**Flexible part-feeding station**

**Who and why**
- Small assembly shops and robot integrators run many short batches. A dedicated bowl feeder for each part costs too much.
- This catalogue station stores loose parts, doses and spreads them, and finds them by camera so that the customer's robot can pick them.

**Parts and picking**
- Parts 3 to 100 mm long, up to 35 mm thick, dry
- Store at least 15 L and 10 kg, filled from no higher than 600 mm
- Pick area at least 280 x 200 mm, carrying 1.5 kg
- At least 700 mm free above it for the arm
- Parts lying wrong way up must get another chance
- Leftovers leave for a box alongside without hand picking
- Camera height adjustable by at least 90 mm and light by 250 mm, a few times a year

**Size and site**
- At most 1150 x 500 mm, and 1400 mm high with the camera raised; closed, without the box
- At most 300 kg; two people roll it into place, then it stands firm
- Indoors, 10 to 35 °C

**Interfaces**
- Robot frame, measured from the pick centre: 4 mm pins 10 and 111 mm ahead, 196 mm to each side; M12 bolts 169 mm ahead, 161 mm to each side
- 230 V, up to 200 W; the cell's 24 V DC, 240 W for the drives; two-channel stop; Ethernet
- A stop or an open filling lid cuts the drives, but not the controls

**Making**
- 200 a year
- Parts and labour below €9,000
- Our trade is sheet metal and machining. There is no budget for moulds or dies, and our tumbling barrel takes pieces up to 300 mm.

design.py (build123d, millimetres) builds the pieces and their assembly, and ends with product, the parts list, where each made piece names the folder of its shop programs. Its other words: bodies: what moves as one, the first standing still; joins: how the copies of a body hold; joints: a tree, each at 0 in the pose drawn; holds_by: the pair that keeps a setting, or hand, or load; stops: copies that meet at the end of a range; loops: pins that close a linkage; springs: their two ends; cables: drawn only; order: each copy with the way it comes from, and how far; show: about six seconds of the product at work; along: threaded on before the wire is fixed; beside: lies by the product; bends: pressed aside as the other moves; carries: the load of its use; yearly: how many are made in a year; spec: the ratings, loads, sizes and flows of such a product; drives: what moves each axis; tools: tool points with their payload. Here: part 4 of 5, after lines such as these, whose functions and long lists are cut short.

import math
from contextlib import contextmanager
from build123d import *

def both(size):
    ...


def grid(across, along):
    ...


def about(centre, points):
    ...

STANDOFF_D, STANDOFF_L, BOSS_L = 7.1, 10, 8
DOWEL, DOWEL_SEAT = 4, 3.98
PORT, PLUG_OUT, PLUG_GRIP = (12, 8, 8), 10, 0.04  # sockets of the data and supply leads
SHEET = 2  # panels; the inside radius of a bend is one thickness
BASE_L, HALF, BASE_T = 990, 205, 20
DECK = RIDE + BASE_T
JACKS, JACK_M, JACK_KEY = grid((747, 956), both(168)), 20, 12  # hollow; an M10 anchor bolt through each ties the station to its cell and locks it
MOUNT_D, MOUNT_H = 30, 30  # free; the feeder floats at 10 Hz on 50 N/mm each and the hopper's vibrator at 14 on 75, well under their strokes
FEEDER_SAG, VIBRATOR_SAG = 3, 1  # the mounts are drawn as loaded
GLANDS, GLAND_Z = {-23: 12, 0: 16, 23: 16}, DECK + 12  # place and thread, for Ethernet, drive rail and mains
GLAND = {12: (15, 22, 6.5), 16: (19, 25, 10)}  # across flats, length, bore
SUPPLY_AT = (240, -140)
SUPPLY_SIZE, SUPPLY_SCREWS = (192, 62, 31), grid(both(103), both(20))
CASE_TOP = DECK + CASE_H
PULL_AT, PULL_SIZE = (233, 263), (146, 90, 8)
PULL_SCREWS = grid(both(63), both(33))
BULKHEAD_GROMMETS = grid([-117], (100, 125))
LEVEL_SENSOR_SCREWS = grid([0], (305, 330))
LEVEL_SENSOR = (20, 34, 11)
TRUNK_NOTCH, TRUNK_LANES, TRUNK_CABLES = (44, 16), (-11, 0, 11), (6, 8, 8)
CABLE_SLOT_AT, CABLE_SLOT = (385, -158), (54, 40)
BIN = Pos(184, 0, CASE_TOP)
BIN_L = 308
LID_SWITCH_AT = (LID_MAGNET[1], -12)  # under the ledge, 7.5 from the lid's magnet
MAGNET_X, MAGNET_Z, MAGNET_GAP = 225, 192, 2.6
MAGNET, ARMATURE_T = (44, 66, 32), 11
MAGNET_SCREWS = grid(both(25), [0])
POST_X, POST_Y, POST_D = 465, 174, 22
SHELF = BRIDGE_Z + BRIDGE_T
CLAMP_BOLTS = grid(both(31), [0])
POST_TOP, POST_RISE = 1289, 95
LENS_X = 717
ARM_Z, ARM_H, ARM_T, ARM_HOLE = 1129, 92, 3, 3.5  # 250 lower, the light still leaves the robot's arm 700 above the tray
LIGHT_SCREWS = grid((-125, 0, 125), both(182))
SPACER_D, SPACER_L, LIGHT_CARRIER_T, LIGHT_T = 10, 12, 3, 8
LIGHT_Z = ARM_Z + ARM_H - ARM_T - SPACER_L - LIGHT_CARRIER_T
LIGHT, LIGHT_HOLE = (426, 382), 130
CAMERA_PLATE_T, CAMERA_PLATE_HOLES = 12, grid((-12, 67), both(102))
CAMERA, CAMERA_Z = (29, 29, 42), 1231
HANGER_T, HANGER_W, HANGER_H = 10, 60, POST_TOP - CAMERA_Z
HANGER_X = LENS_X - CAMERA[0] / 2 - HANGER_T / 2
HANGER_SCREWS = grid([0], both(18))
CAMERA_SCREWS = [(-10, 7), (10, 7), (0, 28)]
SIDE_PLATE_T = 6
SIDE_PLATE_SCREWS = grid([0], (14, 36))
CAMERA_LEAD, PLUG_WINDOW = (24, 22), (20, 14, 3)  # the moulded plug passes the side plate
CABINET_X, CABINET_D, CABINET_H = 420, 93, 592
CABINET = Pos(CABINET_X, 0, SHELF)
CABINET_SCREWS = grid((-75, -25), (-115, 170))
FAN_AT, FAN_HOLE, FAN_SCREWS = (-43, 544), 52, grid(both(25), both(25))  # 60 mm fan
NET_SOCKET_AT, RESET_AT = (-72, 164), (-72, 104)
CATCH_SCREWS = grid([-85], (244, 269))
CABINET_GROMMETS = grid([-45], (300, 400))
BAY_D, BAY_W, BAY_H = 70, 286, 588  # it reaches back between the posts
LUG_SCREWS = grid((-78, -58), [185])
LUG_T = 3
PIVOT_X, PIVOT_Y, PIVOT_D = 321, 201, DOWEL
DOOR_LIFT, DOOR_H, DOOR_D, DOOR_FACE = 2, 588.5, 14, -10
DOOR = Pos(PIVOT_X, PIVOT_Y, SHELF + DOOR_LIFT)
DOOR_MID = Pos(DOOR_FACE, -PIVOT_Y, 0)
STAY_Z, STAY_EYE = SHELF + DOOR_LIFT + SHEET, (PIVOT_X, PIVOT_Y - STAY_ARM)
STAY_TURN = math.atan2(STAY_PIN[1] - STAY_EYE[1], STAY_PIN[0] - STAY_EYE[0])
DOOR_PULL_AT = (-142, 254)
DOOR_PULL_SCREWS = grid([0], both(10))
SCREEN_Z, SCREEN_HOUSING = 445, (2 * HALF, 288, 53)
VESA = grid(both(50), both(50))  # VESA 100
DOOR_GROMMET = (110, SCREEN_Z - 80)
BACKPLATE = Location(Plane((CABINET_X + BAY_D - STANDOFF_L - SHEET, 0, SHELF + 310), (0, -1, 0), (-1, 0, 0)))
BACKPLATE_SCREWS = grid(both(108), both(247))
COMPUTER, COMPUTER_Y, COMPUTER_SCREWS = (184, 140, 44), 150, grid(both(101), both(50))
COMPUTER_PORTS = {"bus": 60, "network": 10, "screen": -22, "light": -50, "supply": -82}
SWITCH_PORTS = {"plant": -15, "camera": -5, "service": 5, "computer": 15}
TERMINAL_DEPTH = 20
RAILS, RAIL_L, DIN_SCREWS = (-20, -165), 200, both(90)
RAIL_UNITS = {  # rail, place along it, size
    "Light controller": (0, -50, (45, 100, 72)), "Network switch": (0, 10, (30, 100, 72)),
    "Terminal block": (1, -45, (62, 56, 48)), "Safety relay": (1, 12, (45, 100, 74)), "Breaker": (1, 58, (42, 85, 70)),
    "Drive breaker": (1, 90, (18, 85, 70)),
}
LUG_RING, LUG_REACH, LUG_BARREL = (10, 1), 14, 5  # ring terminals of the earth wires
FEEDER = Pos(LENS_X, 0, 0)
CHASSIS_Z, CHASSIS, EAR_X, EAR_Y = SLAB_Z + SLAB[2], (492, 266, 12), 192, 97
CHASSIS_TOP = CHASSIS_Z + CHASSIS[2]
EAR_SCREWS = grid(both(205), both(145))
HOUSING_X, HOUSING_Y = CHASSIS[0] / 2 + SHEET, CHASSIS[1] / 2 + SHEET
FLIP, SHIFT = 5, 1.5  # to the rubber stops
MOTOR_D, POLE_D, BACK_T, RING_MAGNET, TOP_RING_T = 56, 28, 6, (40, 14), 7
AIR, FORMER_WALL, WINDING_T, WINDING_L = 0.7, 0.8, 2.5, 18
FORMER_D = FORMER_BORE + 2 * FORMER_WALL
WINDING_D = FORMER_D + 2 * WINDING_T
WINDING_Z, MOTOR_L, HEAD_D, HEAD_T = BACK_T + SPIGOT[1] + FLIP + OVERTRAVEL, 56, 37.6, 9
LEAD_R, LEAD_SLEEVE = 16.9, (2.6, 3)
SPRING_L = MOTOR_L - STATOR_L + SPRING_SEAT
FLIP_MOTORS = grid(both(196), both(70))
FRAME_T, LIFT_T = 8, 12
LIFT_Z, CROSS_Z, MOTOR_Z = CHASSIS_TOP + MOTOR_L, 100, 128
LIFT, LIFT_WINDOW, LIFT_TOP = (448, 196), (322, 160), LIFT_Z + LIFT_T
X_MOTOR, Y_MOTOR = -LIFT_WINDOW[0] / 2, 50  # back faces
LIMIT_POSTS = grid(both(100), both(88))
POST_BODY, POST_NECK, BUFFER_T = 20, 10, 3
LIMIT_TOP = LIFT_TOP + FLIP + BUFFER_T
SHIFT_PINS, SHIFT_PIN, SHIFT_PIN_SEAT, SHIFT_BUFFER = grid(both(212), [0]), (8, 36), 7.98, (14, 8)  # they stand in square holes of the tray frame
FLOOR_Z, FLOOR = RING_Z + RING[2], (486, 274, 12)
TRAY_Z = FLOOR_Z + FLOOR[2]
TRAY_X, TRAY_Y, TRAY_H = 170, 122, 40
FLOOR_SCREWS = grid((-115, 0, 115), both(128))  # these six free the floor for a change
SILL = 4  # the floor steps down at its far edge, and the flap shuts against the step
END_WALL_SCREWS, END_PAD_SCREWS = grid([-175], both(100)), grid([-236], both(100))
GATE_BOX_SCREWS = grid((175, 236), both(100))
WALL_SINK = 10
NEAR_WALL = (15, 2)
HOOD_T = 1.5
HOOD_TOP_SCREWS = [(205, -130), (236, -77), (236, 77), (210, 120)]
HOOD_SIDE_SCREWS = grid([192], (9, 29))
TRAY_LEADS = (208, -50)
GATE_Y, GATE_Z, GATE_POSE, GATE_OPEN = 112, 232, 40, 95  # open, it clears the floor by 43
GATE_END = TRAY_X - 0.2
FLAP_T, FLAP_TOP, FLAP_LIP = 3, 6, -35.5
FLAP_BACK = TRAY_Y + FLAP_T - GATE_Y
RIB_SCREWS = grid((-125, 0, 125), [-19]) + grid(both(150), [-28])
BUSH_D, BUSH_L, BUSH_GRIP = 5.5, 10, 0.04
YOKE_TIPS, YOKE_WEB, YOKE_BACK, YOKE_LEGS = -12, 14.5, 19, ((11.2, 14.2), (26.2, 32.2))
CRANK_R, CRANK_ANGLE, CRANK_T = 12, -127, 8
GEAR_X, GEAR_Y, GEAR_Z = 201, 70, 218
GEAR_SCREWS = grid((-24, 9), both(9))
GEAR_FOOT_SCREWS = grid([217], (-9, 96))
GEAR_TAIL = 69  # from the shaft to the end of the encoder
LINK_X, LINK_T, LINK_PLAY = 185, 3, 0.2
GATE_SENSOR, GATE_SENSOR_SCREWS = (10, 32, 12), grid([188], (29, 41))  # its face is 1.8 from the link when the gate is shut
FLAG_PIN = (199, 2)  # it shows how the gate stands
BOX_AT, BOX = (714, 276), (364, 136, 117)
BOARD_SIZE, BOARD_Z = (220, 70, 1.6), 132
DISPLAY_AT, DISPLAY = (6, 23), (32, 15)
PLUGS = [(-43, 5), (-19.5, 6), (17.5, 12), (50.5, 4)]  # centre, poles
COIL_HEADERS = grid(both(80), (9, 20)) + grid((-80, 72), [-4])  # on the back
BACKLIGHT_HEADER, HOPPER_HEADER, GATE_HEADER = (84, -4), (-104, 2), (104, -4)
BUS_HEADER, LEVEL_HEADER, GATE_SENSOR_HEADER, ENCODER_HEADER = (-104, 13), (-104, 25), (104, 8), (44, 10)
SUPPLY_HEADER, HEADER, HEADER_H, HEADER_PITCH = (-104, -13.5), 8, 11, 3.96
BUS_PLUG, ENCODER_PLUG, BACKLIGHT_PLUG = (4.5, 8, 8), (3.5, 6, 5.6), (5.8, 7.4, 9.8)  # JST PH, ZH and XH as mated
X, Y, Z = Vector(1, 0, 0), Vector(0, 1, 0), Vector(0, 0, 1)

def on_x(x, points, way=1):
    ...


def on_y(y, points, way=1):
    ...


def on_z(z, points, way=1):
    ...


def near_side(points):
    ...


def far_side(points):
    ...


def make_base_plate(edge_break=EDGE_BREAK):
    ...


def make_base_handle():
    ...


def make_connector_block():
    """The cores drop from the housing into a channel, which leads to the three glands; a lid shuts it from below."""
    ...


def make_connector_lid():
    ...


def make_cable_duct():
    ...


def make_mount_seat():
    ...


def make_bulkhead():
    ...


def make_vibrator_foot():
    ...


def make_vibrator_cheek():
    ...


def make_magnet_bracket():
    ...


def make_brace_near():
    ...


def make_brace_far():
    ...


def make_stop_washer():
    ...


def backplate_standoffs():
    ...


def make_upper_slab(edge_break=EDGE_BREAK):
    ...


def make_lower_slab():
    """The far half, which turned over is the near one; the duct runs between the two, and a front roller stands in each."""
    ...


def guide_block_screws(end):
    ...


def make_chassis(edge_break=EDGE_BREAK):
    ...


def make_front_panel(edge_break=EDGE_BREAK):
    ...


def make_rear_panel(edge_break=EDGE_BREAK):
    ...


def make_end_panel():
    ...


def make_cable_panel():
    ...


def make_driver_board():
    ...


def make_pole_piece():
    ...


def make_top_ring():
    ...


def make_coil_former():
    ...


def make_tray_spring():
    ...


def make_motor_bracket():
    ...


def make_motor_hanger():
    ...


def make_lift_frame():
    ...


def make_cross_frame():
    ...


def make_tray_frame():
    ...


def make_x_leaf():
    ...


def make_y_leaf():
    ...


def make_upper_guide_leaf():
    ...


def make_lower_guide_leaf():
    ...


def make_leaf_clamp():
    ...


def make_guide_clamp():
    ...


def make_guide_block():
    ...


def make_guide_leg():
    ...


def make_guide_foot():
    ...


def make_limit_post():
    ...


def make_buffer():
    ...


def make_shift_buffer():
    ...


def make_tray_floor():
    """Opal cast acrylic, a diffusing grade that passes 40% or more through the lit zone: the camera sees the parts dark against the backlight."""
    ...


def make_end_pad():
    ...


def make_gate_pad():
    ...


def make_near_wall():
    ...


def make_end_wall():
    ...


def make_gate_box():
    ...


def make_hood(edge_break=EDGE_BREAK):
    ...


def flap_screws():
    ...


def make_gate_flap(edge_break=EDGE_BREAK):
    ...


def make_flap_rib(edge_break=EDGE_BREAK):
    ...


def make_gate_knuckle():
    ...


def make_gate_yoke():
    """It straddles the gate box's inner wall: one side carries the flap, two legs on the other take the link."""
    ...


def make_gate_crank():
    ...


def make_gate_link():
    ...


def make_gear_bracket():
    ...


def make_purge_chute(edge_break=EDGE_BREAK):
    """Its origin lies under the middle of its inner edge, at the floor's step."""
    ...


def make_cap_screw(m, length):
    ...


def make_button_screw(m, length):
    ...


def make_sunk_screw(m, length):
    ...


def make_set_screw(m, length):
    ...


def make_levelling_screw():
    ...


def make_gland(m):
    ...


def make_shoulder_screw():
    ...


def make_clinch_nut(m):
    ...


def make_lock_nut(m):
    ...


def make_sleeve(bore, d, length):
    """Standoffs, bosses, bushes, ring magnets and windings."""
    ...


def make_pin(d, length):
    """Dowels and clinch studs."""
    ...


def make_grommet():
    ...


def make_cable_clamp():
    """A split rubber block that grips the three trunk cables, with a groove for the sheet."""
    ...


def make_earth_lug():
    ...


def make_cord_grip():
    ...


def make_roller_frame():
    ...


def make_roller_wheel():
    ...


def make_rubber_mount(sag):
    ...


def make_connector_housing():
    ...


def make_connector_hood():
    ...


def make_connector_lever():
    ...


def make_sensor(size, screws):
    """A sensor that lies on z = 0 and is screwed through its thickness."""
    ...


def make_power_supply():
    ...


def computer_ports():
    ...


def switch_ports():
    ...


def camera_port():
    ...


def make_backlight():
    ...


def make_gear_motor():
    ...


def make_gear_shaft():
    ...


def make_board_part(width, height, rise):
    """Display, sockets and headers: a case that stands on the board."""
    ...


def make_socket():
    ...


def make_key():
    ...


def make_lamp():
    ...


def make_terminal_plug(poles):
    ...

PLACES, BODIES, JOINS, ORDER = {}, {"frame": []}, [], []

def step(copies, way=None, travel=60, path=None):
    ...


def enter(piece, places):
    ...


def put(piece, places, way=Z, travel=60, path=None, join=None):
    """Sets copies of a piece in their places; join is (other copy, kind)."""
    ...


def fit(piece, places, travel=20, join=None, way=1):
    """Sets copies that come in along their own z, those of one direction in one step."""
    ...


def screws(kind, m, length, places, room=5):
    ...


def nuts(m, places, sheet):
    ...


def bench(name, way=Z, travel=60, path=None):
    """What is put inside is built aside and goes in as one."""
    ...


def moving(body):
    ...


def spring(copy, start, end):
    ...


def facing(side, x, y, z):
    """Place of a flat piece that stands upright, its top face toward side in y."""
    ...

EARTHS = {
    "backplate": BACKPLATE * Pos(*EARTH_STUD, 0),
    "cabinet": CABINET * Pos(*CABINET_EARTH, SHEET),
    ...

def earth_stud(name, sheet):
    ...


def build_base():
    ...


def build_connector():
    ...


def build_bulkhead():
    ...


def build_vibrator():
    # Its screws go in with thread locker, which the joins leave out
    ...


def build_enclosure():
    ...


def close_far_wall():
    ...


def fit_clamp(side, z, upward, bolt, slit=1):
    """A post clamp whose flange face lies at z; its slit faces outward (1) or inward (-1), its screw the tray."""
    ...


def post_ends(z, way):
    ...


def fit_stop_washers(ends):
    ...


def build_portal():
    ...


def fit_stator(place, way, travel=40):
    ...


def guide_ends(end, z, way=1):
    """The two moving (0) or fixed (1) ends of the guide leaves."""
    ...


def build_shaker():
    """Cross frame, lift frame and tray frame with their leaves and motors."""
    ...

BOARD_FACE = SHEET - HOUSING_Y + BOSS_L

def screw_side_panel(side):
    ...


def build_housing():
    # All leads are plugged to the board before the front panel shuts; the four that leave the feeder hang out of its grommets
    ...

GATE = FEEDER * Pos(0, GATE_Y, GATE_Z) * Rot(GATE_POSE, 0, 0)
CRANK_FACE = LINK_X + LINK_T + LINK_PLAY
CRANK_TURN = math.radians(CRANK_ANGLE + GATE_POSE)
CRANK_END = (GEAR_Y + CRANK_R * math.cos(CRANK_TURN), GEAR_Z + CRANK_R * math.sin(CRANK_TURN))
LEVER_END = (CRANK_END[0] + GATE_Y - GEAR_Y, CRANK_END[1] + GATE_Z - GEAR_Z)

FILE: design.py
def build_tray():
    deck = FEEDER * Pos(0, 0, TRAY_Z)
    for piece in ("Backlight", "End pad", "Gate pad", "Tray floor"):
        put(piece, FEEDER * Pos(0, 0, FLOOR_Z))
    screws("Sunk", 4, 20, deck * on_z(0, END_PAD_SCREWS))
    put("Near wall", deck * Pos(0, -TRAY_Y, 0) * Rot(0, 0, 180))
    put("Purge chute", deck * Pos(0, TRAY_Y, -SILL))
    # The floor's six screws go in dry, at 0.4 N m, and are locked by a nylon patch (DIN 267-28)
    screws("Sunk", 3, 20, deck * (on_z(NEAR_WALL[1], near_side(FLOOR_SCREWS)) + on_z(SHEET - SILL, far_side(FLOOR_SCREWS))))
    for side, piece in ((-1, "End wall"), (1, "Gate box")):
        with bench(piece.lower()):
            wall = put(piece, deck * Pos(side * TRAY_X, 0, 0))
            fit("Gate bush", FEEDER * on_x(side * TRAY_X, [(GATE_Y, GATE_Z)], side), join=(wall, "press"), way=-1)
    screws("Cap", 4, 50, deck * on_z(TRAY_H - WALL_SINK, END_WALL_SCREWS + GATE_BOX_SCREWS))
    with bench("gate drive"):
        put("Gear bracket", deck * Pos(GEAR_X, 0, 0))
        shaft = FEEDER * on_x(GEAR_X, [(GEAR_Y, GEAR_Z)], -1)[0] * Rot(0, 0, -math.degrees(CRANK_TURN))
        case = enter("Gear motor", FEEDER * Pos(GEAR_X, GEAR_Y, GEAR_Z))
        with moving("crank"):
            step(case + enter("Gear shaft", shaft), X, 30)
        screws("Button", 3, 8, FEEDER * on_x(GEAR_X - SHEET, about((GEAR_Y, GEAR_Z), GEAR_SCREWS), -1))
        with moving("crank"):
            crank = shaft * Pos(0, 0, GEAR_X - CRANK_FACE - CRANK_T)
            fit("Gate crank", [crank])
            screws("Set", 3, 5, crank * on_x(-7.5, [(0, CRANK_T / 2)], -1))
        with moving("link"):
            put("Gate link", FEEDER * on_x(LINK_X + LINK_PLAY / 2, [CRANK_END])[0] * Rot(0, 0, math.degrees(math.atan2(GATE_Z - GEAR_Z, GATE_Y - GEAR_Y))), -X)
        with moving("crank"):
            fit("Shoulder screw", crank * on_z(CRANK_T, [(CRANK_R, 0)]))
    screws("Button", 4, 12, deck * on_z(SHEET, GEAR_FOOT_SCREWS))
    with moving("gate"):
        with bench("gate", Y):
            put("Gate flap", GATE)
            outward = Plane(GATE).y_dir
            knuckle = put("Gate knuckle", GATE * Pos(-GATE_END, 0, 0), outward)
            yoke = put("Gate yoke", GATE * Pos(GATE_END, 0, 0), outward)
            screws("Sunk", 3, 8, GATE * on_y(FLAP_BACK - FLAP_T, flap_screws(), -1))
            put("Flap rib", GATE, outward)
            screws("Sunk", 3, 6, GATE * on_y(FLAP_BACK - FLAP_T, RIB_SCREWS, -1))
            fit("Dowel 4x36", GATE * on_y(YOKE_BACK - 8, [FLAG_PIN]), join=(yoke, "press"))
        for side, eye in ((-1, knuckle), (1, yoke)):
            fit("Dowel 4x20", GATE * on_x(side * (TRAY_X + 14), [(0, 0)], -side), 35, (eye, "press"))
        put("Dowel 4x20", FEEDER * on_x(TRAY_X + 12, [LEVER_END]), path=[[21, 0, 0], [0, 0, 60]], join=(yoke, "press"))
    put("Gate sensor", deck * Pos(GATE_SENSOR_SCREWS[0][0], sum(y for _, y in GATE_SENSOR_SCREWS) / 2 + 5, 0))
    screws("Cap", 3, 20, deck * on_z(GATE_SENSOR[2], GATE_SENSOR_SCREWS))
    put("Hood", deck * Pos(TRAY_X, 0, TRAY_H))
    screws("Button", 3, 8, deck * on_z(TRAY_H + HOOD_T, HOOD_TOP_SCREWS))
    screws("Button", 4, 10, deck * on_y(-FLOOR[1] / 2 - HOOD_T, HOOD_SIDE_SCREWS, -1))


def build_feeder():
    # Its dowels and all screws but the floor's six go in with retainer and thread locker, which the joins leave out
    with bench("feeder", Z, 120):
        put("Chassis", FEEDER * Pos(0, 0, CHASSIS_Z))
        for x, y in FLIP_MOTORS:
            fit_stator(FEEDER * Pos(x, y, CHASSIS_TOP), Z)
        screws("Sunk", 6, 20, FEEDER * on_z(CHASSIS_Z, FLIP_MOTORS, -1))
        posts = [put("Limit post", FEEDER * Pos(x, y, CHASSIS_TOP)) for x, y in LIMIT_POSTS]
        screws("Sunk", 6, 20, FEEDER * on_z(CHASSIS_Z, LIMIT_POSTS, -1))
        put("Guide foot", guide_ends(1, CHASSIS_TOP))
        for post, (x, y) in zip(posts, LIMIT_POSTS):
            put("Buffer", FEEDER * Pos(x, y, LIFT_Z - FLIP - BUFFER_T), join=(post, "glue"))
        for x, y in FLIP_MOTORS:
            seat = FEEDER * Pos(x, y, LIFT_Z - SPRING_L)
            spring(put("Tray spring", seat), ("frame", seat), ("lift frame", seat * Pos(0, 0, SPRING_L)))
        with bench("shaker", Z, 100):
            build_shaker()
        screws("Sunk", 5, 40, FEEDER * on_z(CHASSIS_Z, guide_block_screws(1), -1))  # tightened with 0.5 shims in the coils' gaps
        for post, (x, y) in zip(posts, LIMIT_POSTS):
            put("Buffer", FEEDER * Pos(x, y, LIMIT_TOP - BUFFER_T), join=(post, "glue"))
        fit_stop_washers(FEEDER * on_z(LIMIT_TOP, LIMIT_POSTS))
        put("Rear panel", FEEDER * facing(1, 0, HOUSING_Y - SHEET, BOARD_Z), Y)
        screw_side_panel(1)
        with moving("tray"):
            build_tray()
        build_housing()
    screws("Sunk", 5, 20, FEEDER * on_z(CHASSIS_TOP, EAR_SCREWS[:2]), 200)
    screws("Sunk", 5, 20, FEEDER * on_z(CHASSIS_TOP, EAR_SCREWS[2:]))


def build_vision():
    lamp, top = Pos(LENS_X, 0, LIGHT_Z), Pos(POST_X, 0, POST_TOP)
    with bench("light", Z, 220), moving("light"):
        put("Top light", lamp)
        put("Light carrier", lamp)
        put("Light spacer", lamp * on_z(LIGHT_CARRIER_T, LIGHT_SCREWS))
        for side, piece in ((-1, "Light arm near"), (1, "Light arm far")):
            with bench(piece.lower(), Y * side):
                place = Pos(POST_X, side * POST_Y, ARM_Z)
                arm = put(piece, place)
                nuts(6, place * (on_z(ARM_T, CLAMP_BOLTS) + on_z(ARM_H - ARM_T, CLAMP_BOLTS, -1)), arm)
                fit_clamp(side, ARM_Z + ARM_H, True, 16)
                fit_clamp(side, ARM_Z, False, 16)
        screws("Button", 4, 25, on_z(ARM_Z + ARM_H, about((LENS_X, 0), LIGHT_SCREWS)))
    with bench("camera", Z, 120), moving("camera"):
        put("Camera plate", top)
        for k, side in enumerate(both(1), 1):
            JOINS.append([fit_clamp(side, POST_TOP, False, 20), f"Post-{k}", "clamp"])
        hanger = Pos(HANGER_X, 0, CAMERA_Z)
        with bench("camera head", -Z):
            put("Camera hanger", hanger)
            camera = put("Camera", Pos(LENS_X, 0, CAMERA_Z), X)
            fit("Lead plug", Pos(LENS_X, 0, CAMERA_Z) * camera_port(), join=(camera, "press"))
            screws("Cap", 3, 10, hanger * on_x(4 - HANGER_T / 2, CAMERA_SCREWS, -1))
            put("Lens", Pos(LENS_X, 0, CAMERA_Z), -Z)
        screws("Cap", 4, 16, hanger * on_z(HANGER_H + CAMERA_PLATE_T - 5, HANGER_SCREWS))
        with bench("side plate", Y):
            plate = put("Camera side plate", hanger * Pos(0, HANGER_W / 2, 0))
            fit("Window trim", hanger * on_y(HANGER_W / 2 + SIDE_PLATE_T, [CAMERA_LEAD]), join=(plate, "press"))
        screws("Cap", 4, 14, hanger * on_y(HANGER_W / 2 + SIDE_PLATE_T, SIDE_PLATE_SCREWS))
    with moving("camera"):
        fit_stop_washers(post_ends(POST_TOP, 1))


def on_rail(piece):
    rail, along, _ = RAIL_UNITS[piece]
    return BACKPLATE * Pos(along, RAILS[rail], 0)


def build_cabinet():
    with bench("cabinet", Z, 620):
        cabinet = put("Cabinet", CABINET)
        with bench("bay", X):
            bay = put("Cabinet bay", CABINET, join=(cabinet, "weld"))  # TIG, stitched
            fit("Standoff M4", CABINET * on_x(BAY_D, backplate_standoffs(), -1), join=(bay, "press"), way=-1)
        nuts(4, CABINET * on_z(CABINET_H - SHEET, LUG_SCREWS, -1), cabinet)
        fit("Grommet", CABINET * on_y(HALF, CABINET_GROMMETS), join=(cabinet, "snap"))
        earth_stud("cabinet", cabinet)
        fan = CABINET * facing(-1, FAN_AT[0], SHEET - HALF, FAN_AT[1])
        step(enter("Fan", fan) + enter("Fan rotor", fan), Y)
        put("Door catch", CABINET * Pos(0, SHEET - HALF, 0), Y)
        screws("Button", 3, 8, CABINET * on_y(-HALF, about(FAN_AT, FAN_SCREWS) + CATCH_SCREWS, -1))
        for piece, (x, z) in (("Network socket", NET_SOCKET_AT), ("Reset button", RESET_AT)):
            put(piece, CABINET * facing(-1, x, -HALF, z), -Y)
        fit("Panel nut", CABINET * on_y(SHEET - HALF, [NET_SOCKET_AT, RESET_AT]), 35)
    screws("Button", 6, 12, CABINET * on_z(SHEET, CABINET_SCREWS))
    with bench("backplate", -X, 200):
        plate = put("Backplate", BACKPLATE)
        nuts(4, BACKPLATE * on_z(-SHEET, about((0, COMPUTER_Y), COMPUTER_SCREWS) + grid(DIN_SCREWS, RAILS), -1), plate)
        earth_stud("backplate", plate)
        computer = fit("Computer", [BACKPLATE * Pos(0, COMPUTER_Y, 0)])
        fit("Lead plug", BACKPLATE * Pos(0, COMPUTER_Y, 0) * computer_ports(), join=(computer, "press"))
        screws("Button", 4, 8, BACKPLATE * on_z(2, about((0, COMPUTER_Y), COMPUTER_SCREWS)))
        rails = [fit("DIN rail", [BACKPLATE * Pos(0, y, 0)]) for y in RAILS]
        screws("Button", 4, 6, BACKPLATE * on_z(1, grid(DIN_SCREWS, RAILS)))
        for piece, (rail, _, _) in RAIL_UNITS.items():
            put(piece, on_rail(piece), -Y, 220, join=(rails[rail], "clamp"))
        fit("Lead plug", on_rail("Network switch") * switch_ports(), join=("Network switch-1", "press"))
    screws("Button", 4, 8, BACKPLATE * on_z(0, BACKPLATE_SCREWS))
    face = DOOR * DOOR_MID
    with bench("door", path=[[0, 0, 8], [-340, 0, 0]]), moving("door"):
        door = put("Door", face)
        fit("Grommet", face * on_x(SHEET, [DOOR_GROMMET]), join=(door, "snap"))
        earth_stud("door", door)
        eye = Pos(*STAY_EYE, STAY_Z)
        with moving("stay"):
            put("Door stay", eye * Rot(0, 0, math.degrees(STAY_TURN)))
        fit("Shoulder screw", [eye])
        fit("Lock nut M3", eye * on_z(-SHEET, [(0, 0)], -1))
        put("Screen housing", face * Pos(0, 0, SCREEN_Z), -X)
        put("Touch screen", face * Pos(0, 0, SCREEN_Z), -X, 70)
        put("Door pull", face * Pos(0, *DOOR_PULL_AT), -X)
        screws("Button", 4, 8, face * on_x(SHEET, about((0, SCREEN_Z), VESA) + about(DOOR_PULL_AT, DOOR_PULL_SCREWS)))
    with bench("hinge lug"):
        lug = put("Hinge lug", Pos(PIVOT_X, PIVOT_Y, SHELF + CABINET_H))
        fit("Upper door pin", on_z(SHELF + CABINET_H, [(PIVOT_X, PIVOT_Y)], -1), join=(lug, "press"))
    screws("Button", 4, 8, CABINET * on_z(CABINET_H + LUG_T, LUG_SCREWS))


build_base()
build_feeder()
build_connector()
build_bulkhead()
build_vibrator()
build_enclosure()
build_portal()
build_cabinet()
build_vision()
close_far_wall()
put("Collection box", Pos(*BOX_AT, 0), Y, 100)


WHITE, GOLD, BRIGHT, PALE = "#f0f0f0 paint", "#b8a990 paint", "aluminium", "#cfcdca paint"
STEEL, SHEET_STEEL, STAINLESS, ALLOY, SHEET_ALLOY = "mild steel S235", "steel DC01", "stainless steel 304", "aluminium 6061-T6", "aluminium 5052-H32"
MADE = {
    (STEEL, WHITE): ["Base plate", "Upright", "Bridge", "Hinge lug"],
    (STEEL, PALE): ["Upper slab", "Lower slab", "Vibrator foot", "Vibrator cheek", "Counterweight"],
    (STEEL, "zinc steel"): ["Magnet bracket", "Armature bracket", "Limit plate", "Hopper leaf clamp", "Leaf clamp", "Guide clamp", "Mount seat", "Pole piece", "Top ring"],
    (SHEET_STEEL, WHITE): ["Wall wrap", "Far wall", "Lap strip", "Vent panel", "Plinth near", "Plinth far", "Bulkhead", "Top cover", "Lid", "Shroud", "Light arm near", "Light arm far", "Cabinet", "Cabinet bay", "Door", "Screen housing"],
    ("galvanised steel DX51D", "zinc steel"): ["Backplate", "Cable duct"],
    (STAINLESS, "stainless steel"): ["Bin side", "Bin rear", "Bin front", "Flow gate", "Chute", "Gear bracket", "Door stay"],
    ("brass C260", "brass"): ["Gate link"],
    ("stainless steel 303", "stainless steel"): ["Limit pin", "Lower door pin", "Upper door pin", "Stay pin", "Stop washer", "Limit post"],
    ("steel C45", "chrome"): ["Post"],
    ("spring steel", "blackened steel"): ["Hopper leaf", "X leaf", "Y leaf", "Upper guide leaf", "Lower guide leaf", "Tray spring"],
    (ALLOY, WHITE): ["Base handle", "Brace near", "Brace far"],
    (ALLOY, BRIGHT): ["Connector block", "Connector lid", "End pad", "Gate pad", "Vibrator rail", "Chute carrier", "Right clamp", "Left clamp", "Light spacer", "Camera hanger", "Camera side plate", "Coil former", "Motor bracket", "Motor hanger", "Lift frame", "Cross frame", "Guide block", "Guide leg", "Guide foot", "Gate crank"],
    (ALLOY, "#a3a19e anodised aluminium"): ["Camera plate"],
    (ALLOY, "#b8a990 anodised aluminium"): ["Baffle", "Chassis", "Near wall", "End wall", "Gate box", "Gate flap", "Flap rib", "Gate knuckle", "Gate yoke"],
    (ALLOY, "black anodised aluminium"): ["Tray frame"],
    (SHEET_ALLOY, GOLD): ["Front panel", "Rear panel", "End panel", "Cable panel", "Hood", "Purge chute"],
    (SHEET_ALLOY, WHITE): ["Light carrier"],
    ("acrylic", "#ececea translucent opal plastic"): ["Tray floor"],
    ("acrylic", "#444444 plastic"): ["Lid window"],
    ("rubber NR", "black rubber"): ["Buffer", "Shift buffer", "Side skirt", "Rear skirt"],
    ("FR4", "green plastic"): ["Driver board"],
}


def thread(d, pitch, start, end, male=False):
    return {"male": male, "d": d, "pitch": pitch, "from": list(start), "to": list(end)}


def tappings(places, m, depth):
    pitch = {3: 0.5, 4: 0.7, 5: 0.8, 6: 1, 8: 1.25}[m]
    return [thread(m, pitch, p.position, (p * Pos(0, 0, -depth)).position) for p in places]


def unit(name, finish, grams, material="plastic", threads=()):
    return {"bought": name, "finish": finish, "grams": grams, "material": material, **({"threads": list(threads)} if threads else {})}


ROLLER, PLUG, HINGE = "recessed fixed castor 32 x 30, polyamide, 150 kg, needle bearings", "heavy-duty connector 16B, 230 V 16 A, 24 V 16 A, stop loop, Ethernet", "torque hinge 63 x 64, 2 N m"
VIBRATOR_DRIVE, GEAR_MOTOR, FAN = "vibrator solenoid actuator EI 66, 24 V 2 A, 110 N, gap to 3 mm", "worm gear motor 24 V 0.3 A, 30 rpm, 0.7 N m, self-locking, with Hall encoder", "fan 60 x 15, 24 V 2 W"
BOUGHT = {
    "Roller frame": unit(ROLLER, "zinc steel", 170, "steel"),
    "Roller wheel": unit(ROLLER, "#e8e4d8 plastic", 50, "polyamide"),
    "Levelling screw": unit("hollow levelling screw M20 x 25, hexagon 12 right through", "zinc steel", 36, "steel", [thread(JACK_M, 2.5, (0, 0, 0), (0, 0, -DECK), True)]),
    **{piece: unit(f"rubber mount 30 x 30, NR {shore} Shore A, {rate} N/mm, M8 stud and thread, under the {load}", "black rubber", 50, "rubber", [thread(8, 1.25, (0, 0, 0), (0, 0, -16), True), *tappings(on_z(MOUNT_H - sag, [(0, 0)]), 8, 12)])
       for piece, load, shore, rate, sag in (("Rubber mount", "feeder", 40, 50, FEEDER_SAG), ("Hopper mount", "hopper", 50, 75, VIBRATOR_SAG))},
    "Connector housing": unit(PLUG, "#c4c6c8 paint", 260, "aluminium"),
    "Connector hood": unit(PLUG, "#b4b6b8 paint", 300, "aluminium"),
    "Connector lever": unit(PLUG, "#3838e0 plastic", 15),
    "Power supply": unit("power supply 230 V to 24 V, 200 W, fanless", "aluminium", 600, "aluminium"),
    "Side pull": unit("recessed pull 146 x 90, brass inserts", "#dedad8 plastic", 130, threads=tappings(on_z(0, PULL_SCREWS, -1), 4, PULL_SIZE[2] - 1)),
    "Hinge fixed leaf": unit(HINGE, "#b9bbb8 paint", 70, "zinc"),
    "Hinge moving leaf": unit(HINGE, "#d2d4d0 paint", 60, "zinc"),
    "Ball knob": unit("ball knob DIN 319 E, 26, steel bush M6", "#f01010 plastic", 12, threads=tappings(on_z(0, [(0, 0)], -1), 6, 12)),
    "Lid magnet": unit("NdFeB magnet 8 x 8, M3", "zinc steel", 3, "steel", tappings(on_z(0, [(0, 0)]), 3, 7)),
    "Lid switch": unit("magnetic safety switch 24 V 0.5 A, two channels, on at 12 mm", "black plastic", 8),
    "Level sensor": unit("photoelectric sensor 24 V 20 mA, PNP", "black plastic", 15),
    "Gate sensor": unit("inductive sensor 24 V 10 mA, PNP, 4 mm on all metals", "#e0a020 plastic", 8),
    "Hopper magnet": unit(VIBRATOR_DRIVE, "#505860 paint", 760, "steel", tappings(on_x(0, MAGNET_SCREWS, -1), 5, 10)),
    "Hopper armature": unit(VIBRATOR_DRIVE, "blackened steel", 180, "steel", tappings(on_x(0, MAGNET_SCREWS), 5, 9)),
    "Ring magnet": unit("ring magnet NdFeB N50, 56 x 40 x 14", "nickel", 127, "steel"),
    "Voice coil": unit("voice coil winding, bonded copper, 12 ohm, 24 V 1.9 A peak", "copper", 27, "copper"),
    "Backlight": unit("edge-lit LED backlight panel 364 x 246 x 6, lit 340 x 244, with diffuser, 24 V 18 W", "white plastic", 700, "aluminium"),
    "Gear motor": unit(GEAR_MOTOR, "zinc steel", 160, "steel", tappings(on_x(0, GEAR_SCREWS, -1), 3, 7)),
    "Gear shaft": unit(GEAR_MOTOR, "steel", 7, "steel"),
    "Gate bush": unit("polymer plain bush 4 x 5.5 x 10", "#404040 plastic", 0.2),
    "Shoulder screw": unit("shoulder screw 4 x 3.2, M3", "stainless steel", 1.5, "steel", [thread(3, 0.5, (0, 0, 0), (0, 0, -6), True)]),
    "Weld boss": unit("weld boss 6 x 8, M3", "aluminium", 0.5, "aluminium", tappings(on_z(BOSS_L, [(0, 0)]), 3, BOSS_L)),
    "Cable clamp": unit("split cable entry grommet, three cables, with strain relief", "black rubber", 8, "rubber"),
    "Cord grip": unit("split cord grip, three cables of 6 to 8, two M4", "black plastic", 8),
    "Earth lug": unit("ring terminal M5, 2.5 mm2, crimped on the earth wire", "zinc steel", 1, "copper"),
    **{f"Dowel {DOWEL}x{length}": unit(f"hardened dowel ISO 8734, {DOWEL} x {length}, stainless", "stainless steel", length / 10, "hardened stainless steel") for length in (20, 36, 45)},
    "Slot trim": unit("oblong grommet 54 x 40 x 2", "black rubber", 4, "rubber"),
    "Window trim": unit("oblong cable bush 20 x 14 x 6", "black rubber", 1, "rubber"),
    "Lead plug": unit("keyed plug, moulded on its lead", "#303030 plastic", 3),
    "Cable bush": unit("cable bush 6 x 8 x 6", "black rubber", 0.2, "rubber"),
    "Lead sleeve": unit("insulating sleeve 2.6 x 3 x 22", "white plastic", 0.1, "silicone"),
    "Grommet": unit("split grommet 12 x 16 x 2", "black rubber", 1, "rubber"),
    "Display": unit("LED display, four digits, 5 V", "#c8c8cc plastic", 5),
    "Key": unit("tactile switch 6 x 6", "#d0d0d0 plastic", 0.5),
    "Lamp": unit("LED 3 mm on a spacer, 10 mA", "#909890 plastic", 0.3),
    "Service socket": unit("RJ45 socket, upright", "black plastic", 4),
    "Bus socket": unit("RJ45 socket, upright, shielded", "#b8b8b8 plastic", 5),
    **{f"Terminal plug {poles}": unit(f"terminal header and plug, 3.81 pitch, {poles} poles, 8 A", "#6ee06e plastic", poles) for _, poles in PLUGS},
    "Drive header": unit("keyed header and plug VH, 2 poles, 10 A", "white plastic", 1),
    "Sensor header": unit("keyed header and plug XH, 3 poles", "white plastic", 1),
    "Supply header": unit("keyed header and plug VH, 5 poles, 10 A each", "white plastic", 2),
    "Bus header": unit("keyed header and plug PH, 3 poles", "white plastic", 0.5),
    "Encoder header": unit("keyed header and plug ZH, 3 poles", "white plastic", 0.3),
    "Backlight header": unit("keyed header and plug XH, 2 poles, 3 A", "white plastic", 0.7),
    "Top light": unit("flat LED light 426 x 382 with lens hole 130, 24 V 30 W", "#181818 paint", 2200, "aluminium", tappings(on_z(0, LIGHT_SCREWS), 4, LIGHT_T)),
    "Camera": unit("camera 20 megapixel, GigE with PoE, 3 W, C-mount", "#202020 paint", 90, "aluminium", [*tappings(on_x(-CAMERA[0] / 2, CAMERA_SCREWS, -1), 3, 5), thread(25.4, 0.794, (0, 0, 0), (0, 0, 4.5))]),
    "Lens": unit("lens 20 mm, C-mount", "#101010 paint", 110, "aluminium", [thread(25.4, 0.794, (0, 0, 0), (0, 0, 4), True)]),  # on a 1 inch sensor it sees 430 x 645 at the tray
    "Touch screen": unit("touch screen 13.3 inch in a panel frame, 24 V 15 W, VESA 100", "#4c4c4c plastic", 2600, threads=tappings(on_x(0, VESA), 4, 10)),
    "Door pull": unit("door pull 28 x 36, brass inserts", "#d8d8d8 plastic", 8, threads=tappings(on_x(0, DOOR_PULL_SCREWS), 4, 7)),
    "Door catch": unit("magnetic catch, 40 N", "white plastic", 25, threads=tappings(on_y(0, CATCH_SCREWS, -1), 3, 8)),
    "Fan": unit(FAN, "#d4d4d4 plastic", 25, threads=tappings(on_z(0, FAN_SCREWS), 3, 15)),
    "Fan rotor": unit(FAN, "#6fb0b0 plastic", 12),
    "Network socket": unit("RJ45 panel coupler M22", "#a4acac plastic", 20, threads=[thread(22, 1, (0, 0, 0), (0, 0, -30), True)]),
    "Reset button": unit("push button 22 mm, flush, 24 V 2 A", "black plastic", 20, threads=[thread(22, 1, (0, 0, 0), (0, 0, -30), True)]),
    "Panel nut": unit("panel nut M22 x 1", "zinc steel", 5, "brass", [thread(22, 1, (0, 0, 0), (0, 0, 4))]),
    "Computer": unit("fanless vision computer, 24 V 60 W", "#30343a paint", 2100, "aluminium"),
    "DIN rail": unit("DIN rail TS 35 x 7.5 x 200", "zinc steel", 70, "steel"),
    "Light controller": unit("light controller 24 V 2 A, rail clip", "#303030 plastic", 250),
    "Network switch": unit("PoE network switch, 4 ports, 24 V 10 W, rail clip", "#405068 plastic", 300),
    "Terminal block": unit("terminal block, 24 A, fused 24 V ways and an earth bar, rail clip", "#909090 plastic", 90),
    "Safety relay": unit("safety relay, two channels, 24 V, contacts 16 A DC, rail clip", "#e8c020 plastic", 350),
    "Breaker": unit("circuit breaker, two poles, 230 V 6 A, with an earth terminal beside it, rail clip", "#e0e0e0 plastic", 240),
    "Drive breaker": unit("circuit breaker, one pole, 24 V DC 10 A, rail clip", "#e0e0e0 plastic", 120),
    "Collection box": unit("parts box 364 x 136 x 117", "#1c1c9c plastic", 420),
}
STANDARD = {"Cap screw": "ISO4762", "Button screw": "ISO7380", "Sunk screw": "ISO10642", "Set screw": "ISO4026", "Clinch nut": "CLINCH", "Clinch stud": "STUD", "Lock nut": "ISO10511", "Dowel": "ISO2338", "Standoff": "STANDOFF", "Gland": "GLAND"}


def standard(piece):
    kind, size = piece.rsplit(" ", 1)
    return {"bought": f"{STANDARD[kind]} {size}" + (f"x{STANDOFF_L}" if kind == "Standoff" else ""), **({"finish": "stainless steel"} if kind.endswith("screw") else {})}

PIECES = {piece: {"folder": piece.lower().replace(" ", "_"), "material": material, "finish": finish} for (material, finish), pieces in MADE.items() for piece in pieces} | BOUGHT
PIECES |= {piece: standard(piece) for piece in PLACES if piece not in PIECES}
PIECES["X leaf"]["flexible"] = True
for piece in ("Clinch nut M3", "Clinch nut M5", "Clinch stud M5x16"):  # bin and chute are 304, so these are of the hardened kind for stainless sheet, to 90 HRB
    PIECES[piece] |= {"material": "hardened stainless steel", "finish": "stainless steel"}

# Electrics
# 230 V 6 A from the connector -> breaker -> power supply. Both earth cores end on the terminal beside the breaker. One wire joins it to the
#     terminal block's earth bar, and from there one each runs to the backplate, the cabinet, the door, the hopper's bulkhead and the base plate.
#     A slack strap bonds the floating feeder to the base plate. Under the feeder the three cables from the connector lie in a steel duct.
# 24 V 8 A control rail from the power supply -> terminal block -> computer (2.5 A, and through it the screen, 0.6 A), network switch (0.4 A,
#     and through it the camera), light controller (top light 1.3 A), safety relay and fan (0.1 A each). It stays on at a stop.
# 24 V 10 A drive rail (the cell's own 240 W supply) from the connector -> 10 A drive breaker -> 16 A contacts of the safety relay -> supply header.
#     The two stop channels come in the same cable; they and the lid switch open the relay, and the reset button closes it again.
#     A core from ahead of the contacts feeds the board's controller, sensors and backlight through two fuses, so a stop cuts only the drives.
# Driver board: eight bridges of 3.6 A, each on a keyed header, limited to 1.9 A for the four flip coils and the two shift coils, 2.1 A for the
#     hopper magnet and 0.6 A for the gate motor. The flip and one shift take 9.5 A at their crests; the hopper doses while the tray rests.
#     A switch for the backlight (0.75 A), which is off while the tray shakes; inputs for the level sensor, the gate's shut sensor and its motor's encoder; RS-485 to the computer.
#     Only headers of one pin-out share a plug: VH 2 for the bridges, XH 3 for the 24 V sensors, XH 2 for the backlight, PH 3 for the bus, ZH 3 for the 5 V encoder.
CABLES = []


def cable(d, *legs, finish="black rubber"):
    """Each leg is a body and the corners of the way along it, bent at a little over three diameters; between legs the cable hangs free."""
    through = []
    for body, *corners in legs:
        corners = [Vector(p) for p in corners]
        ways = [(b - a).normalized() for a, b in zip(corners, corners[1:])]
        points = [(corners[0], ways[0])]
        for corner, before, after in zip(corners[1:], ways, ways[1:]):
            setback = 3.3 * d * math.tan(math.radians(before.get_angle(after)) / 2)
            points += [(corner - before * setback, before), (corner + after * setback, after)]
        through += [[body, [round(v, 2) for v in p], [round(v, 4) for v in way]] for p, way in [*points, (corners[-1], ways[-1])]]
    CABLES.append({"d": d, "finish": finish, "through": through})


def coil_leads(*legs):
    for shift, finish in ((0.45, "red plastic"), (-0.45, "black plastic")):
        cable(1.2, *[(body, *[Vector(p) + Vector(shift, shift, shift) for p in corners]) for body, *corners in legs], finish=finish)


def terminal(piece, end, across, level, depth=TERMINAL_DEPTH):
    """The last two corners of a way into the top (1) or bottom (-1) of a unit on the rails."""
    x, y, z = (on_rail(piece) * Pos(across, end * RAIL_UNITS[piece][2][1] / 2, depth)).position
    return (x, y, level), (x, y, z)


def front(piece, across, up, room, plug=0):
    """The last two corners of a way into the front of a unit on the rails."""
    return [tuple((on_rail(piece) * Pos(across, up, RAIL_UNITS[piece][2][2] + plug + lead)).position) for lead in (room, 0)]


def switch_port(name, room=22):
    return front("Network switch", 0, SWITCH_PORTS[name], room, PLUG_OUT)


def computer_port(name, level):
    x, y, z = (BACKPLATE * Pos(COMPUTER_PORTS[name], COMPUTER_Y - COMPUTER[1] / 2 - PLUG_OUT, TERMINAL_DEPTH)).position
    return (x, y, level), (x, y, z)


def riser(column, row, *levels):
    """Corners on one of the ten lanes through the slot under the cabinet."""
    return [(CABLE_SLOT_AT[0] + 11 * (column - 1.5), CABLE_SLOT_AT[1] + 10 * row, z) for z in levels]


def in_feeder(*points):
    return [(LENS_X + x, y, z) for x, y, z in points]


def from_header(at, height=HEADER_H):
    """The first two corners of a lead that leaves a header square to the board."""
    top = BOARD_FACE + BOARD_SIZE[2] + height
    return in_feeder((at[0], top, BOARD_Z + at[1]), (at[0], top + 9, BOARD_Z + at[1]))


def from_edge(at, width=HEADER):
    """The first two corners of a lead that leaves a header past the board's end."""
    x, way = at[0], math.copysign(1, at[0])
    return in_feeder(*[(x + way * lead, BULKHEAD_GROMMETS[0][0], BOARD_Z + at[1]) for lead in (width / 2, 30)])


def through_bulkhead(grommet, dy, dz, on_to):
    y, z = BULKHEAD_GROMMETS[grommet]
    return [(x, y + dy, DECK + z + dz) for x in (LENS_X - HOUSING_X + 20, on_to)]


def wire_trunk():
    floor = DECK + 5
    ends = {2: (-1, switch_port("plant")), 1: (1, terminal("Drive breaker", -1, 0, 603)), 0: (1, terminal("Breaker", -1, 0, 617))}
    for (y, m), lane, d, (column, (row, end)) in zip(GLANDS.items(), TRUNK_LANES, TRUNK_CABLES, ends.items()):  # Ethernet, drive rail with the stop loop, mains
        x, foot = BASE_L - GLAND[m][1], riser(column, row, floor)[0]
        cable(d, ("frame", (x, y, GLAND_Z), (x - 40, y, GLAND_Z), (x - 140, lane, floor), (foot[0], lane, floor), *riser(column, row, floor, end[0][2]), *end))
    cable(5, ("frame", *terminal("Drive breaker", 1, 0, 755, 45)[::-1], *terminal("Safety relay", 1, 10, 755, 45)))
    x = SUPPLY_AT[0] + SUPPLY_SIZE[0] / 2
    cable(7, ("frame", (x, riser(1, -1, 0)[0][1], 45), *riser(1, -1, 45, 765), *terminal("Breaker", 1, 0, 765)))
    cable(6, ("frame", (x, -130, 48), (x + 22, -130, 48), (x + 22, -130, 290), (401, -130, 380), *riser(3, 1, 460, 578), *terminal("Terminal block", -1, 0, 578)))
    cable(6, ("frame", *from_edge(SUPPLY_HEADER), *through_bulkhead(0, -2, -2, 390), (390, -119, 170), *riser(2, 1, 260, 590), *terminal("Safety relay", -1, -10, 590)))
    cable(4, ("frame", *from_edge(BUS_HEADER, BUS_PLUG[0]), *through_bulkhead(1, -2, -2, 412), (412, -119, 190), (412, -168, 270), *riser(3, -1, 340, 905), (402, -110, 905), *computer_port("bus", 905)))
    cable(4, ("frame", *from_edge(HOPPER_HEADER), *through_bulkhead(0, 2.8, 2.5, 430), (350, -90, 150), (MAGNET_X + 25, -90, MAGNET_Z), (MAGNET_X + 25, -MAGNET[1] / 2, MAGNET_Z)))
    eye = DECK + sum(z for _, z in LEVEL_SENSOR_SCREWS) / 2
    cable(3, ("frame", *from_edge(LEVEL_HEADER), *through_bulkhead(1, 2, 2, 434), (434, -115, eye), (444, -40, eye), (444, -LEVEL_SENSOR[0] / 2, eye)))
    x, y, z = BIN.position.X - BIN_L / 2, LID_SWITCH_AT[0], CASE_TOP + LID_SWITCH_AT[1]
    cable(3, ("frame", (x, y, z), (x - 17, y, z), (x - 17, riser(0, -1, z)[0][1], z - 12), *riser(0, -1, z - 12, 700), *front("Safety relay", 10, 12, 25)))


def wire_feeder():
    winding, arch, lane = WINDING_Z + WINDING_L, LIFT_TOP + 9, from_header((0, 0))[1][1]
    for (x, y), header in zip(FLIP_MOTORS, COIL_HEADERS[1::-1] + COIL_HEADERS[3:1:-1]):
        out = x + math.copysign(6, x) * (y > 0)
        rise = in_feeder((x, y - LEAD_R, CHASSIS_TOP + winding), (x, y - LEAD_R, arch), (out, lane, arch), (out, lane, BOARD_Z + header[1]), (out * 0.9, lane, BOARD_Z + header[1]))
        coil_leads(("lift frame", *rise), ("frame", *in_feeder((out * 0.55, lane, BOARD_Z + header[1])), *from_header(header)[::-1]))
    x, y = X_MOTOR + winding, Y_MOTOR + winding
    coil_leads(("cross frame", *in_feeder((x, -LEAD_R, MOTOR_Z), (x + 8, -LEAD_R, MOTOR_Z), (x + 8, -30, MOTOR_Z))), ("frame", *in_feeder((x + 8, -90, MOTOR_Z), (x + 8, lane, MOTOR_Z)), *from_header(COIL_HEADERS[4])[::-1]))
    x = COIL_HEADERS[5][0]
    coil_leads(("tray", *in_feeder((LEAD_R, y, MOTOR_Z), (LEAD_R, y + 8, MOTOR_Z), (30, y + 8, MOTOR_Z))), ("frame", *from_header(COIL_HEADERS[5])[::-1]))
    x = BACKLIGHT_HEADER[0]
    cable(3, ("tray", *in_feeder((x, -40, FLOOR_Z), (x, -40, arch))), ("frame", *from_header(BACKLIGHT_HEADER, BACKLIGHT_PLUG[2])[::-1]))
    x, y = TRAY_LEADS
    motor, sensor = (GEAR_X + 12.5, GEAR_Y - GEAR_TAIL, GEAR_Z + 3), (GATE_SENSOR_SCREWS[0][0], GATE_SENSOR_SCREWS[0][1] - 5, TRAY_Z + 11)
    for start, dx, header in ((motor, 2.5, GATE_HEADER), (sensor, -2.5, GATE_SENSOR_HEADER)):
        edge, z = BULKHEAD_GROMMETS[0][0], BOARD_Z + header[1]
        tray = in_feeder(start, (start[0], start[1] - 15, start[2]), (x + dx, y, start[2]), (x + dx, y, arch), (x + dx, edge, arch), (x + dx, edge, z), (x - 20, edge, z))
        cable(3, ("tray", *tray), ("frame", *from_edge(header)[::-1]))
    x, y, z = motor[0] - 6, TRAY_LEADS[1] + 15, motor[2] - 6
    tray = in_feeder((x, motor[1], z), (x, y, z), (x, y, arch), (x - 40, y, arch))
    cable(3, ("tray", *tray), ("frame", *in_feeder((ENCODER_HEADER[0] + 40, y - 25, LIFT_Z)), *from_header(ENCODER_HEADER, ENCODER_PLUG[2])[::-1]))


def wire_cabinet():
    block_top = lambda across, level, depth=TERMINAL_DEPTH: terminal("Terminal block", 1, across, level, depth)[::-1]
    cable(5, ("frame", *block_top(-25, 735), *computer_port("supply", 775)))
    cable(4, ("frame", block_top(-5, 0)[0], terminal("Light controller", -1, 0, 0)[1]))
    cable(4, ("frame", *block_top(20, 738), *terminal("Network switch", -1, 0, 768)))
    cable(3, ("frame", *block_top(24, 756, 29), *terminal("Safety relay", 1, -10, 756, 29)))
    cable(4, ("frame", terminal("Light controller", 1, 0, 0)[1], computer_port("light", 0)[1]))
    out, plug = switch_port("computer")
    cable(5, ("frame", plug, out, (*out[:2], 900), *computer_port("network", 900)))
    x, inside = CABINET_X + RESET_AT[0], 30 - HALF
    end = switch_port("service", 48)
    cable(5, ("frame", (x, inside, SHELF + NET_SOCKET_AT[1]), (x, end[0][1], SHELF + NET_SOCKET_AT[1]), *end))
    cable(3, ("frame", (x, inside, SHELF + RESET_AT[1]), (x, -60, SHELF + RESET_AT[1]), *front("Safety relay", 10, -12, 25)))
    x, y, z = CABINET_X + FAN_AT[0], 10 - HALF, SHELF + FAN_AT[1] - 30
    cable(3, ("frame", (x, y, z), (x, y, z - 30), (x, 25, z - 30), *front("Terminal block", 20, 8, 50)))
    x, y, z = PIVOT_X + DOOR_FACE, DOOR_GROMMET[0], SHELF + DOOR_LIFT + DOOR_GROMMET[1]
    cable(6, ("door", (x - SCREEN_HOUSING[2] / 2, y, z), (x + 28, y, z), (x + 28, y, z - 40)), ("frame", (345, 190, 870), (345, 190, 900), (385, 40, 900), *computer_port("screen", 900)))  # its loop hangs beside the hinge
    (x, low), (_, high) = about((CABINET_X, SHELF), CABINET_GROMMETS)
    outside, z = HALF + 20, LIGHT_Z - LIGHT_T + 2.5
    cable(4, ("light", (570, LIGHT[1] / 2, z), (570, outside, z), (520, outside, z), (520, outside, z - 40)), ("frame", (x, outside, low - 40), (x, outside, low), *front("Light controller", 0, low - BACKPLATE.position.Z - RAILS[0], 28)))
    x0, z, under = HANGER_X + CAMERA_LEAD[0], CAMERA_Z + CAMERA_LEAD[1], POST_TOP - 3
    lead = (x0, CAMERA[1] / 2 + PLUG_OUT, z), (x0, 58, z), (660, 45, under), (570, 85, under), (512, outside, under), (480, outside, under), (480, outside, under - 40)
    cable(5, ("camera", *lead), ("frame", (x, outside, high - 40), (x, outside, high), (x - 15, 120, high), (x - 15, 5, high), *switch_port("camera", 36)))


def wire_earth():
    def earth(*legs):
        cable(3, *legs, finish="#b4c828 plastic")

    def lug(name, lead=12):
        return [tuple((EARTHS[name] * Pos(LUG_REACH + ahead, 0, LUG_BARREL / 2)).position) for ahead in (lead, 0)]

    def bar(end, across, level, depth):
        return terminal("Terminal block", end, across, level, depth)[::-1]

    earth(("frame", *bar(-1, 24, 622, 10), *terminal("Breaker", -1, -18, 622, 10)))
    earth(("frame", *lug("feeder")[::-1]), ("frame", *lug("strap")))
    earth(("frame", bar(-1, -24, 0, 10)[0], *lug("backplate")))
    earth(("frame", *bar(-1, -24, 600, 24), (*lug("cabinet")[0][:2], 575), *lug("cabinet")))
    earth(("door", *lug("door", 40)[::-1]), ("frame", (370, 130, 790), (370, 130, 745), *bar(1, -15, 745, 28)[::-1]))
    for name, across, column, level, last in (("bulkhead", -8, 2.5, 566, 440), ("base", -16, 1.5, 562, lug("base")[0][2])):
        start, lane = bar(-1, across, level, 28), riser(column, 0, level, last)
        earth(("frame", *start, (lane[0][0], start[1][1], level), *lane, *lug(name)[name == "base":]))


wire_trunk()
wire_feeder()
wire_cabinet()
wire_earth()


def copies(piece, shape):
    return [place * shape for place in PLACES[piece]]


if __name__ == "__main__":
    assembly = Compound(children=[
        *copies("Base plate", make_base_plate()),  # Base plate
        *copies("Dowel 6x20", make_pin(6, 20)),  # Dowel 6x20
        *copies("Levelling screw", make_levelling_screw()),  # Levelling screw
        *copies("Roller frame", make_roller_frame()),  # Roller frame
        *copies("Roller wheel", make_roller_wheel()),  # Roller wheel
        *copies("Button screw M5x16", make_button_screw(5, 16)),  # Button screw M5x16
        *copies("Rubber mount", make_rubber_mount(FEEDER_SAG)),  # Rubber mount
        *copies("Mount seat", make_mount_seat()),  # Mount seat
        *copies("Hopper mount", make_rubber_mount(VIBRATOR_SAG)),  # Hopper mount
        *copies("Cable duct", make_cable_duct()),  # Cable duct
        *copies("Button screw M4x10", make_button_screw(4, 10)),  # Button screw M4x10
        *copies("Base handle", make_base_handle()),  # Base handle
        *copies("Cap screw M6x45", make_cap_screw(6, 45)),  # Cap screw M6x45
        *copies("Power supply", make_power_supply()),  # Power supply
        *copies("Cap screw M4x10", make_cap_screw(4, 10)),  # Cap screw M4x10
        *copies("Earth lug", make_earth_lug()),  # Earth lug
        *copies("Cap screw M5x12", make_cap_screw(5, 12)),  # Cap screw M5x12
        *copies("Cord grip", make_cord_grip()),  # Cord grip
        *copies("Cap screw M4x20", make_cap_screw(4, 20)),  # Cap screw M4x20
        *copies("Brace near", make_brace_near()),  # Brace near
        *copies("Brace far", make_brace_far()),  # Brace far
        *copies("Sunk screw M8x35", make_sunk_screw(8, 35)),  # Sunk screw M8x35
        *copies("Upper slab", make_upper_slab()),  # Upper slab
        *copies("Lower slab", make_lower_slab()),  # Lower slab
        *copies("Sunk screw M8x40", make_sunk_screw(8, 40)),  # Sunk screw M8x40
        *copies("Chassis", make_chassis()),  # Chassis
        *copies("Pole piece", make_pole_piece()),  # Pole piece
        *copies("Ring magnet", make_sleeve(RING_MAGNET[0], MOTOR_D, RING_MAGNET[1])),  # Ring magnet
        *copies("Top ring", make_top_ring()),  # Top ring
        *copies("Sunk screw M6x20", make_sunk_screw(6, 20)),  # Sunk screw M6x20
        *copies("Limit post", make_limit_post()),  # Limit post
        *copies("Guide foot", make_guide_foot()),  # Guide foot
        *copies("Buffer", make_buffer()),  # Buffer
        *copies("Tray spring", make_tray_spring()),  # Tray spring
        *copies("Cross frame", make_cross_frame()),  # Cross frame
        *copies("X leaf", make_x_leaf()),  # X leaf
        *copies("Leaf clamp", make_leaf_clamp()),  # Leaf clamp
        *copies("Button screw M3x10", make_button_screw(3, 10)),  # Button screw M3x10
        *copies("Lift frame", make_lift_frame()),  # Lift frame
        *copies("Dowel 8x36", make_pin(*SHIFT_PIN)),  # Dowel 8x36
        *copies("Shift buffer", make_shift_buffer()),  # Shift buffer
        *copies("Coil former", make_coil_former()),  # Coil former
        *copies("Voice coil", make_sleeve(FORMER_D + 0.05, WINDING_D, WINDING_L)),  # Voice coil
        *copies("Lead sleeve", make_sleeve(*LEAD_SLEEVE, HEAD_T + LIFT_T + 1)),  # Lead sleeve
        *copies("Motor bracket", make_motor_bracket()),  # Motor bracket
        *copies("Sunk screw M4x20", make_sunk_screw(4, 20)),  # Sunk screw M4x20
        *copies("Guide leg", make_guide_leg()),  # Guide leg
        *copies("Upper guide leaf", make_upper_guide_leaf()),  # Upper guide leaf
        *copies("Guide clamp", make_guide_clamp()),  # Guide clamp
        *copies("Button screw M4x30", make_button_screw(4, 30)),  # Button screw M4x30
        *copies("Guide block", make_guide_block()),  # Guide block
        *copies("Button screw M4x16", make_button_screw(4, 16)),  # Button screw M4x16
        *copies("Lower guide leaf", make_lower_guide_leaf()),  # Lower guide leaf
        *copies("Sunk screw M4x16", make_sunk_screw(4, 16)),  # Sunk screw M4x16
        *copies("Y leaf", make_y_leaf()),  # Y leaf
        *copies("Motor hanger", make_motor_hanger()),  # Motor hanger
        *copies("Tray frame", make_tray_frame()),  # Tray frame
        *copies("Sunk screw M5x40", make_sunk_screw(5, 40)),  # Sunk screw M5x40
        *copies("Stop washer", make_stop_washer()),  # Stop washer
        *copies("Sunk screw M6x16", make_sunk_screw(6, 16)),  # Sunk screw M6x16
        *copies("Backlight", make_backlight()),  # Backlight
        *copies("End pad", make_end_pad()),  # End pad
        *copies("Gate pad", make_gate_pad()),  # Gate pad
        *copies("Tray floor", make_tray_floor()),  # Tray floor
        *copies("Near wall", make_near_wall()),  # Near wall
        *copies("Purge chute", make_purge_chute()),  # Purge chute
        *copies("Sunk screw M3x20", make_sunk_screw(3, 20)),  # Sunk screw M3x20
        *copies("End wall", make_end_wall()),  # End wall
        *copies("Gate bush", make_sleeve(DOWEL + 0.05, BUSH_D + BUSH_GRIP, BUSH_L)),  # Gate bush
        *copies("Gate box", make_gate_box()),  # Gate box
        *copies("Cap screw M4x50", make_cap_screw(4, 50)),  # Cap screw M4x50
        *copies("Gear bracket", make_gear_bracket()),  # Gear bracket
        *copies("Gear motor", make_gear_motor()),  # Gear motor
        *copies("Gear shaft", make_gear_shaft()),  # Gear shaft
        *copies("Button screw M3x8", make_button_screw(3, 8)),  # Button screw M3x8
        *copies("Gate crank", make_gate_crank()),  # Gate crank
        *copies("Set screw M3x5", make_set_screw(3, 5)),  # Set screw M3x5
        *copies("Gate link", make_gate_link()),  # Gate link
        *copies("Shoulder screw", make_shoulder_screw()),  # Shoulder screw
        *copies("Button screw M4x12", make_button_screw(4, 12)),  # Button screw M4x12
        *copies("Gate flap", make_gate_flap()),  # Gate flap
        *copies("Gate knuckle", make_gate_knuckle()),  # Gate knuckle
        *copies("Gate yoke", make_gate_yoke()),  # Gate yoke
        *copies("Sunk screw M3x8", make_sunk_screw(3, 8)),  # Sunk screw M3x8
        *copies("Flap rib", make_flap_rib()),  # Flap rib
        *copies("Sunk screw M3x6", make_sunk_screw(3, 6)),  # Sunk screw M3x6
        *copies("Dowel 4x36", make_pin(4, 36)),  # Dowel 4x36
        *copies("Dowel 4x20", make_pin(4, 20)),  # Dowel 4x20
        *copies("Gate sensor", make_sensor(GATE_SENSOR, grid([0], (-11, 1)))),  # Gate sensor
        *copies("Cap screw M3x20", make_cap_screw(3, 20)),  # Cap screw M3x20
        *copies("Hood", make_hood()),  # Hood
        *copies("Cable panel", make_cable_panel()),  # Cable panel
        *copies("Grommet", make_grommet()),  # Grommet
        *copies("End panel", make_end_panel()),  # End panel
        *copies("Front panel", make_front_panel()),  # Front panel
        *copies("Weld boss", make_sleeve(3, 6, BOSS_L)),  # Weld boss
        *copies("Driver board", make_driver_board()),  # Driver board
        *copies("Display", make_board_part(*DISPLAY, 9.5)),  # Display
        *copies("Key", make_key()),  # Key
        *copies("Lamp", make_lamp()),  # Lamp
        *copies("Service socket", make_socket()),  # Service socket
        *copies("Bus socket", make_socket()),  # Bus socket
        *copies("Terminal plug 5", make_terminal_plug(5)),  # Terminal plug 5
        *copies("Terminal plug 6", make_terminal_plug(6)),  # Terminal plug 6
        *copies("Terminal plug 12", make_terminal_plug(12)),  # Terminal plug 12
        *copies("Terminal plug 4", make_terminal_plug(4)),  # Terminal plug 4
        *copies("Drive header", make_board_part(HEADER, HEADER, HEADER_H)),  # Drive header
        *copies("Sensor header", make_board_part(HEADER, 10, HEADER_H)),  # Sensor header
        *copies("Supply header", make_board_part(HEADER, 20, HEADER_H)),  # Supply header
        *copies("Bus header", make_board_part(*BUS_PLUG)),  # Bus header
        *copies("Encoder header", make_board_part(*ENCODER_PLUG)),  # Encoder header
        *copies("Backlight header", make_board_part(*BACKLIGHT_PLUG)),  # Backlight header
        *copies("Rear panel", make_rear_panel()),  # Rear panel
        *copies("Sunk screw M5x20", make_sunk_screw(5, 20)),  # Sunk screw M5x20
        *copies("Connector block", make_connector_block()),  # Connector block
        *copies("Gland M12", make_gland(12)),  # Gland M12
        *copies("Gland M16", make_gland(16)),  # Gland M16
        *copies("Connector housing", make_connector_housing()),  # Connector housing
        *copies("Connector hood", make_connector_hood()),  # Connector hood
        *copies("Connector lever", make_connector_lever()),  # Connector lever
        *copies("Connector lid", make_connector_lid()),  # Connector lid
        *copies("Cap screw M5x55", make_cap_screw(5, 55)),  # Cap screw M5x55
        *copies("Bulkhead", make_bulkhead()),  # Bulkhead
        *copies("Clinch nut M4", make_clinch_nut(4)),  # Clinch nut M4
        *copies("Clinch nut M3", make_clinch_nut(3)),  # Clinch nut M3
        *copies("Clinch stud M5x16", make_pin(5, 16)),  # Clinch stud M5x16
        *copies("Lock nut M5", make_lock_nut(5)),  # Lock nut M5
        *copies("Cable clamp", make_cable_clamp()),  # Cable clamp
        *copies("Level sensor", make_sensor(LEVEL_SENSOR, grid([0], both(12.5)))),  # Level sensor
        *copies("Cap screw M3x16", make_cap_screw(3, 16)),  # Cap screw M3x16
        *copies("Button screw M5x12", make_button_screw(5, 12)),  # Button screw M5x12
        *copies("Vibrator foot", make_vibrator_foot()),  # Vibrator foot
        *copies("Vibrator cheek", make_vibrator_cheek()),  # Vibrator cheek
        *copies("Magnet bracket", make_magnet_bracket()),  # Magnet bracket
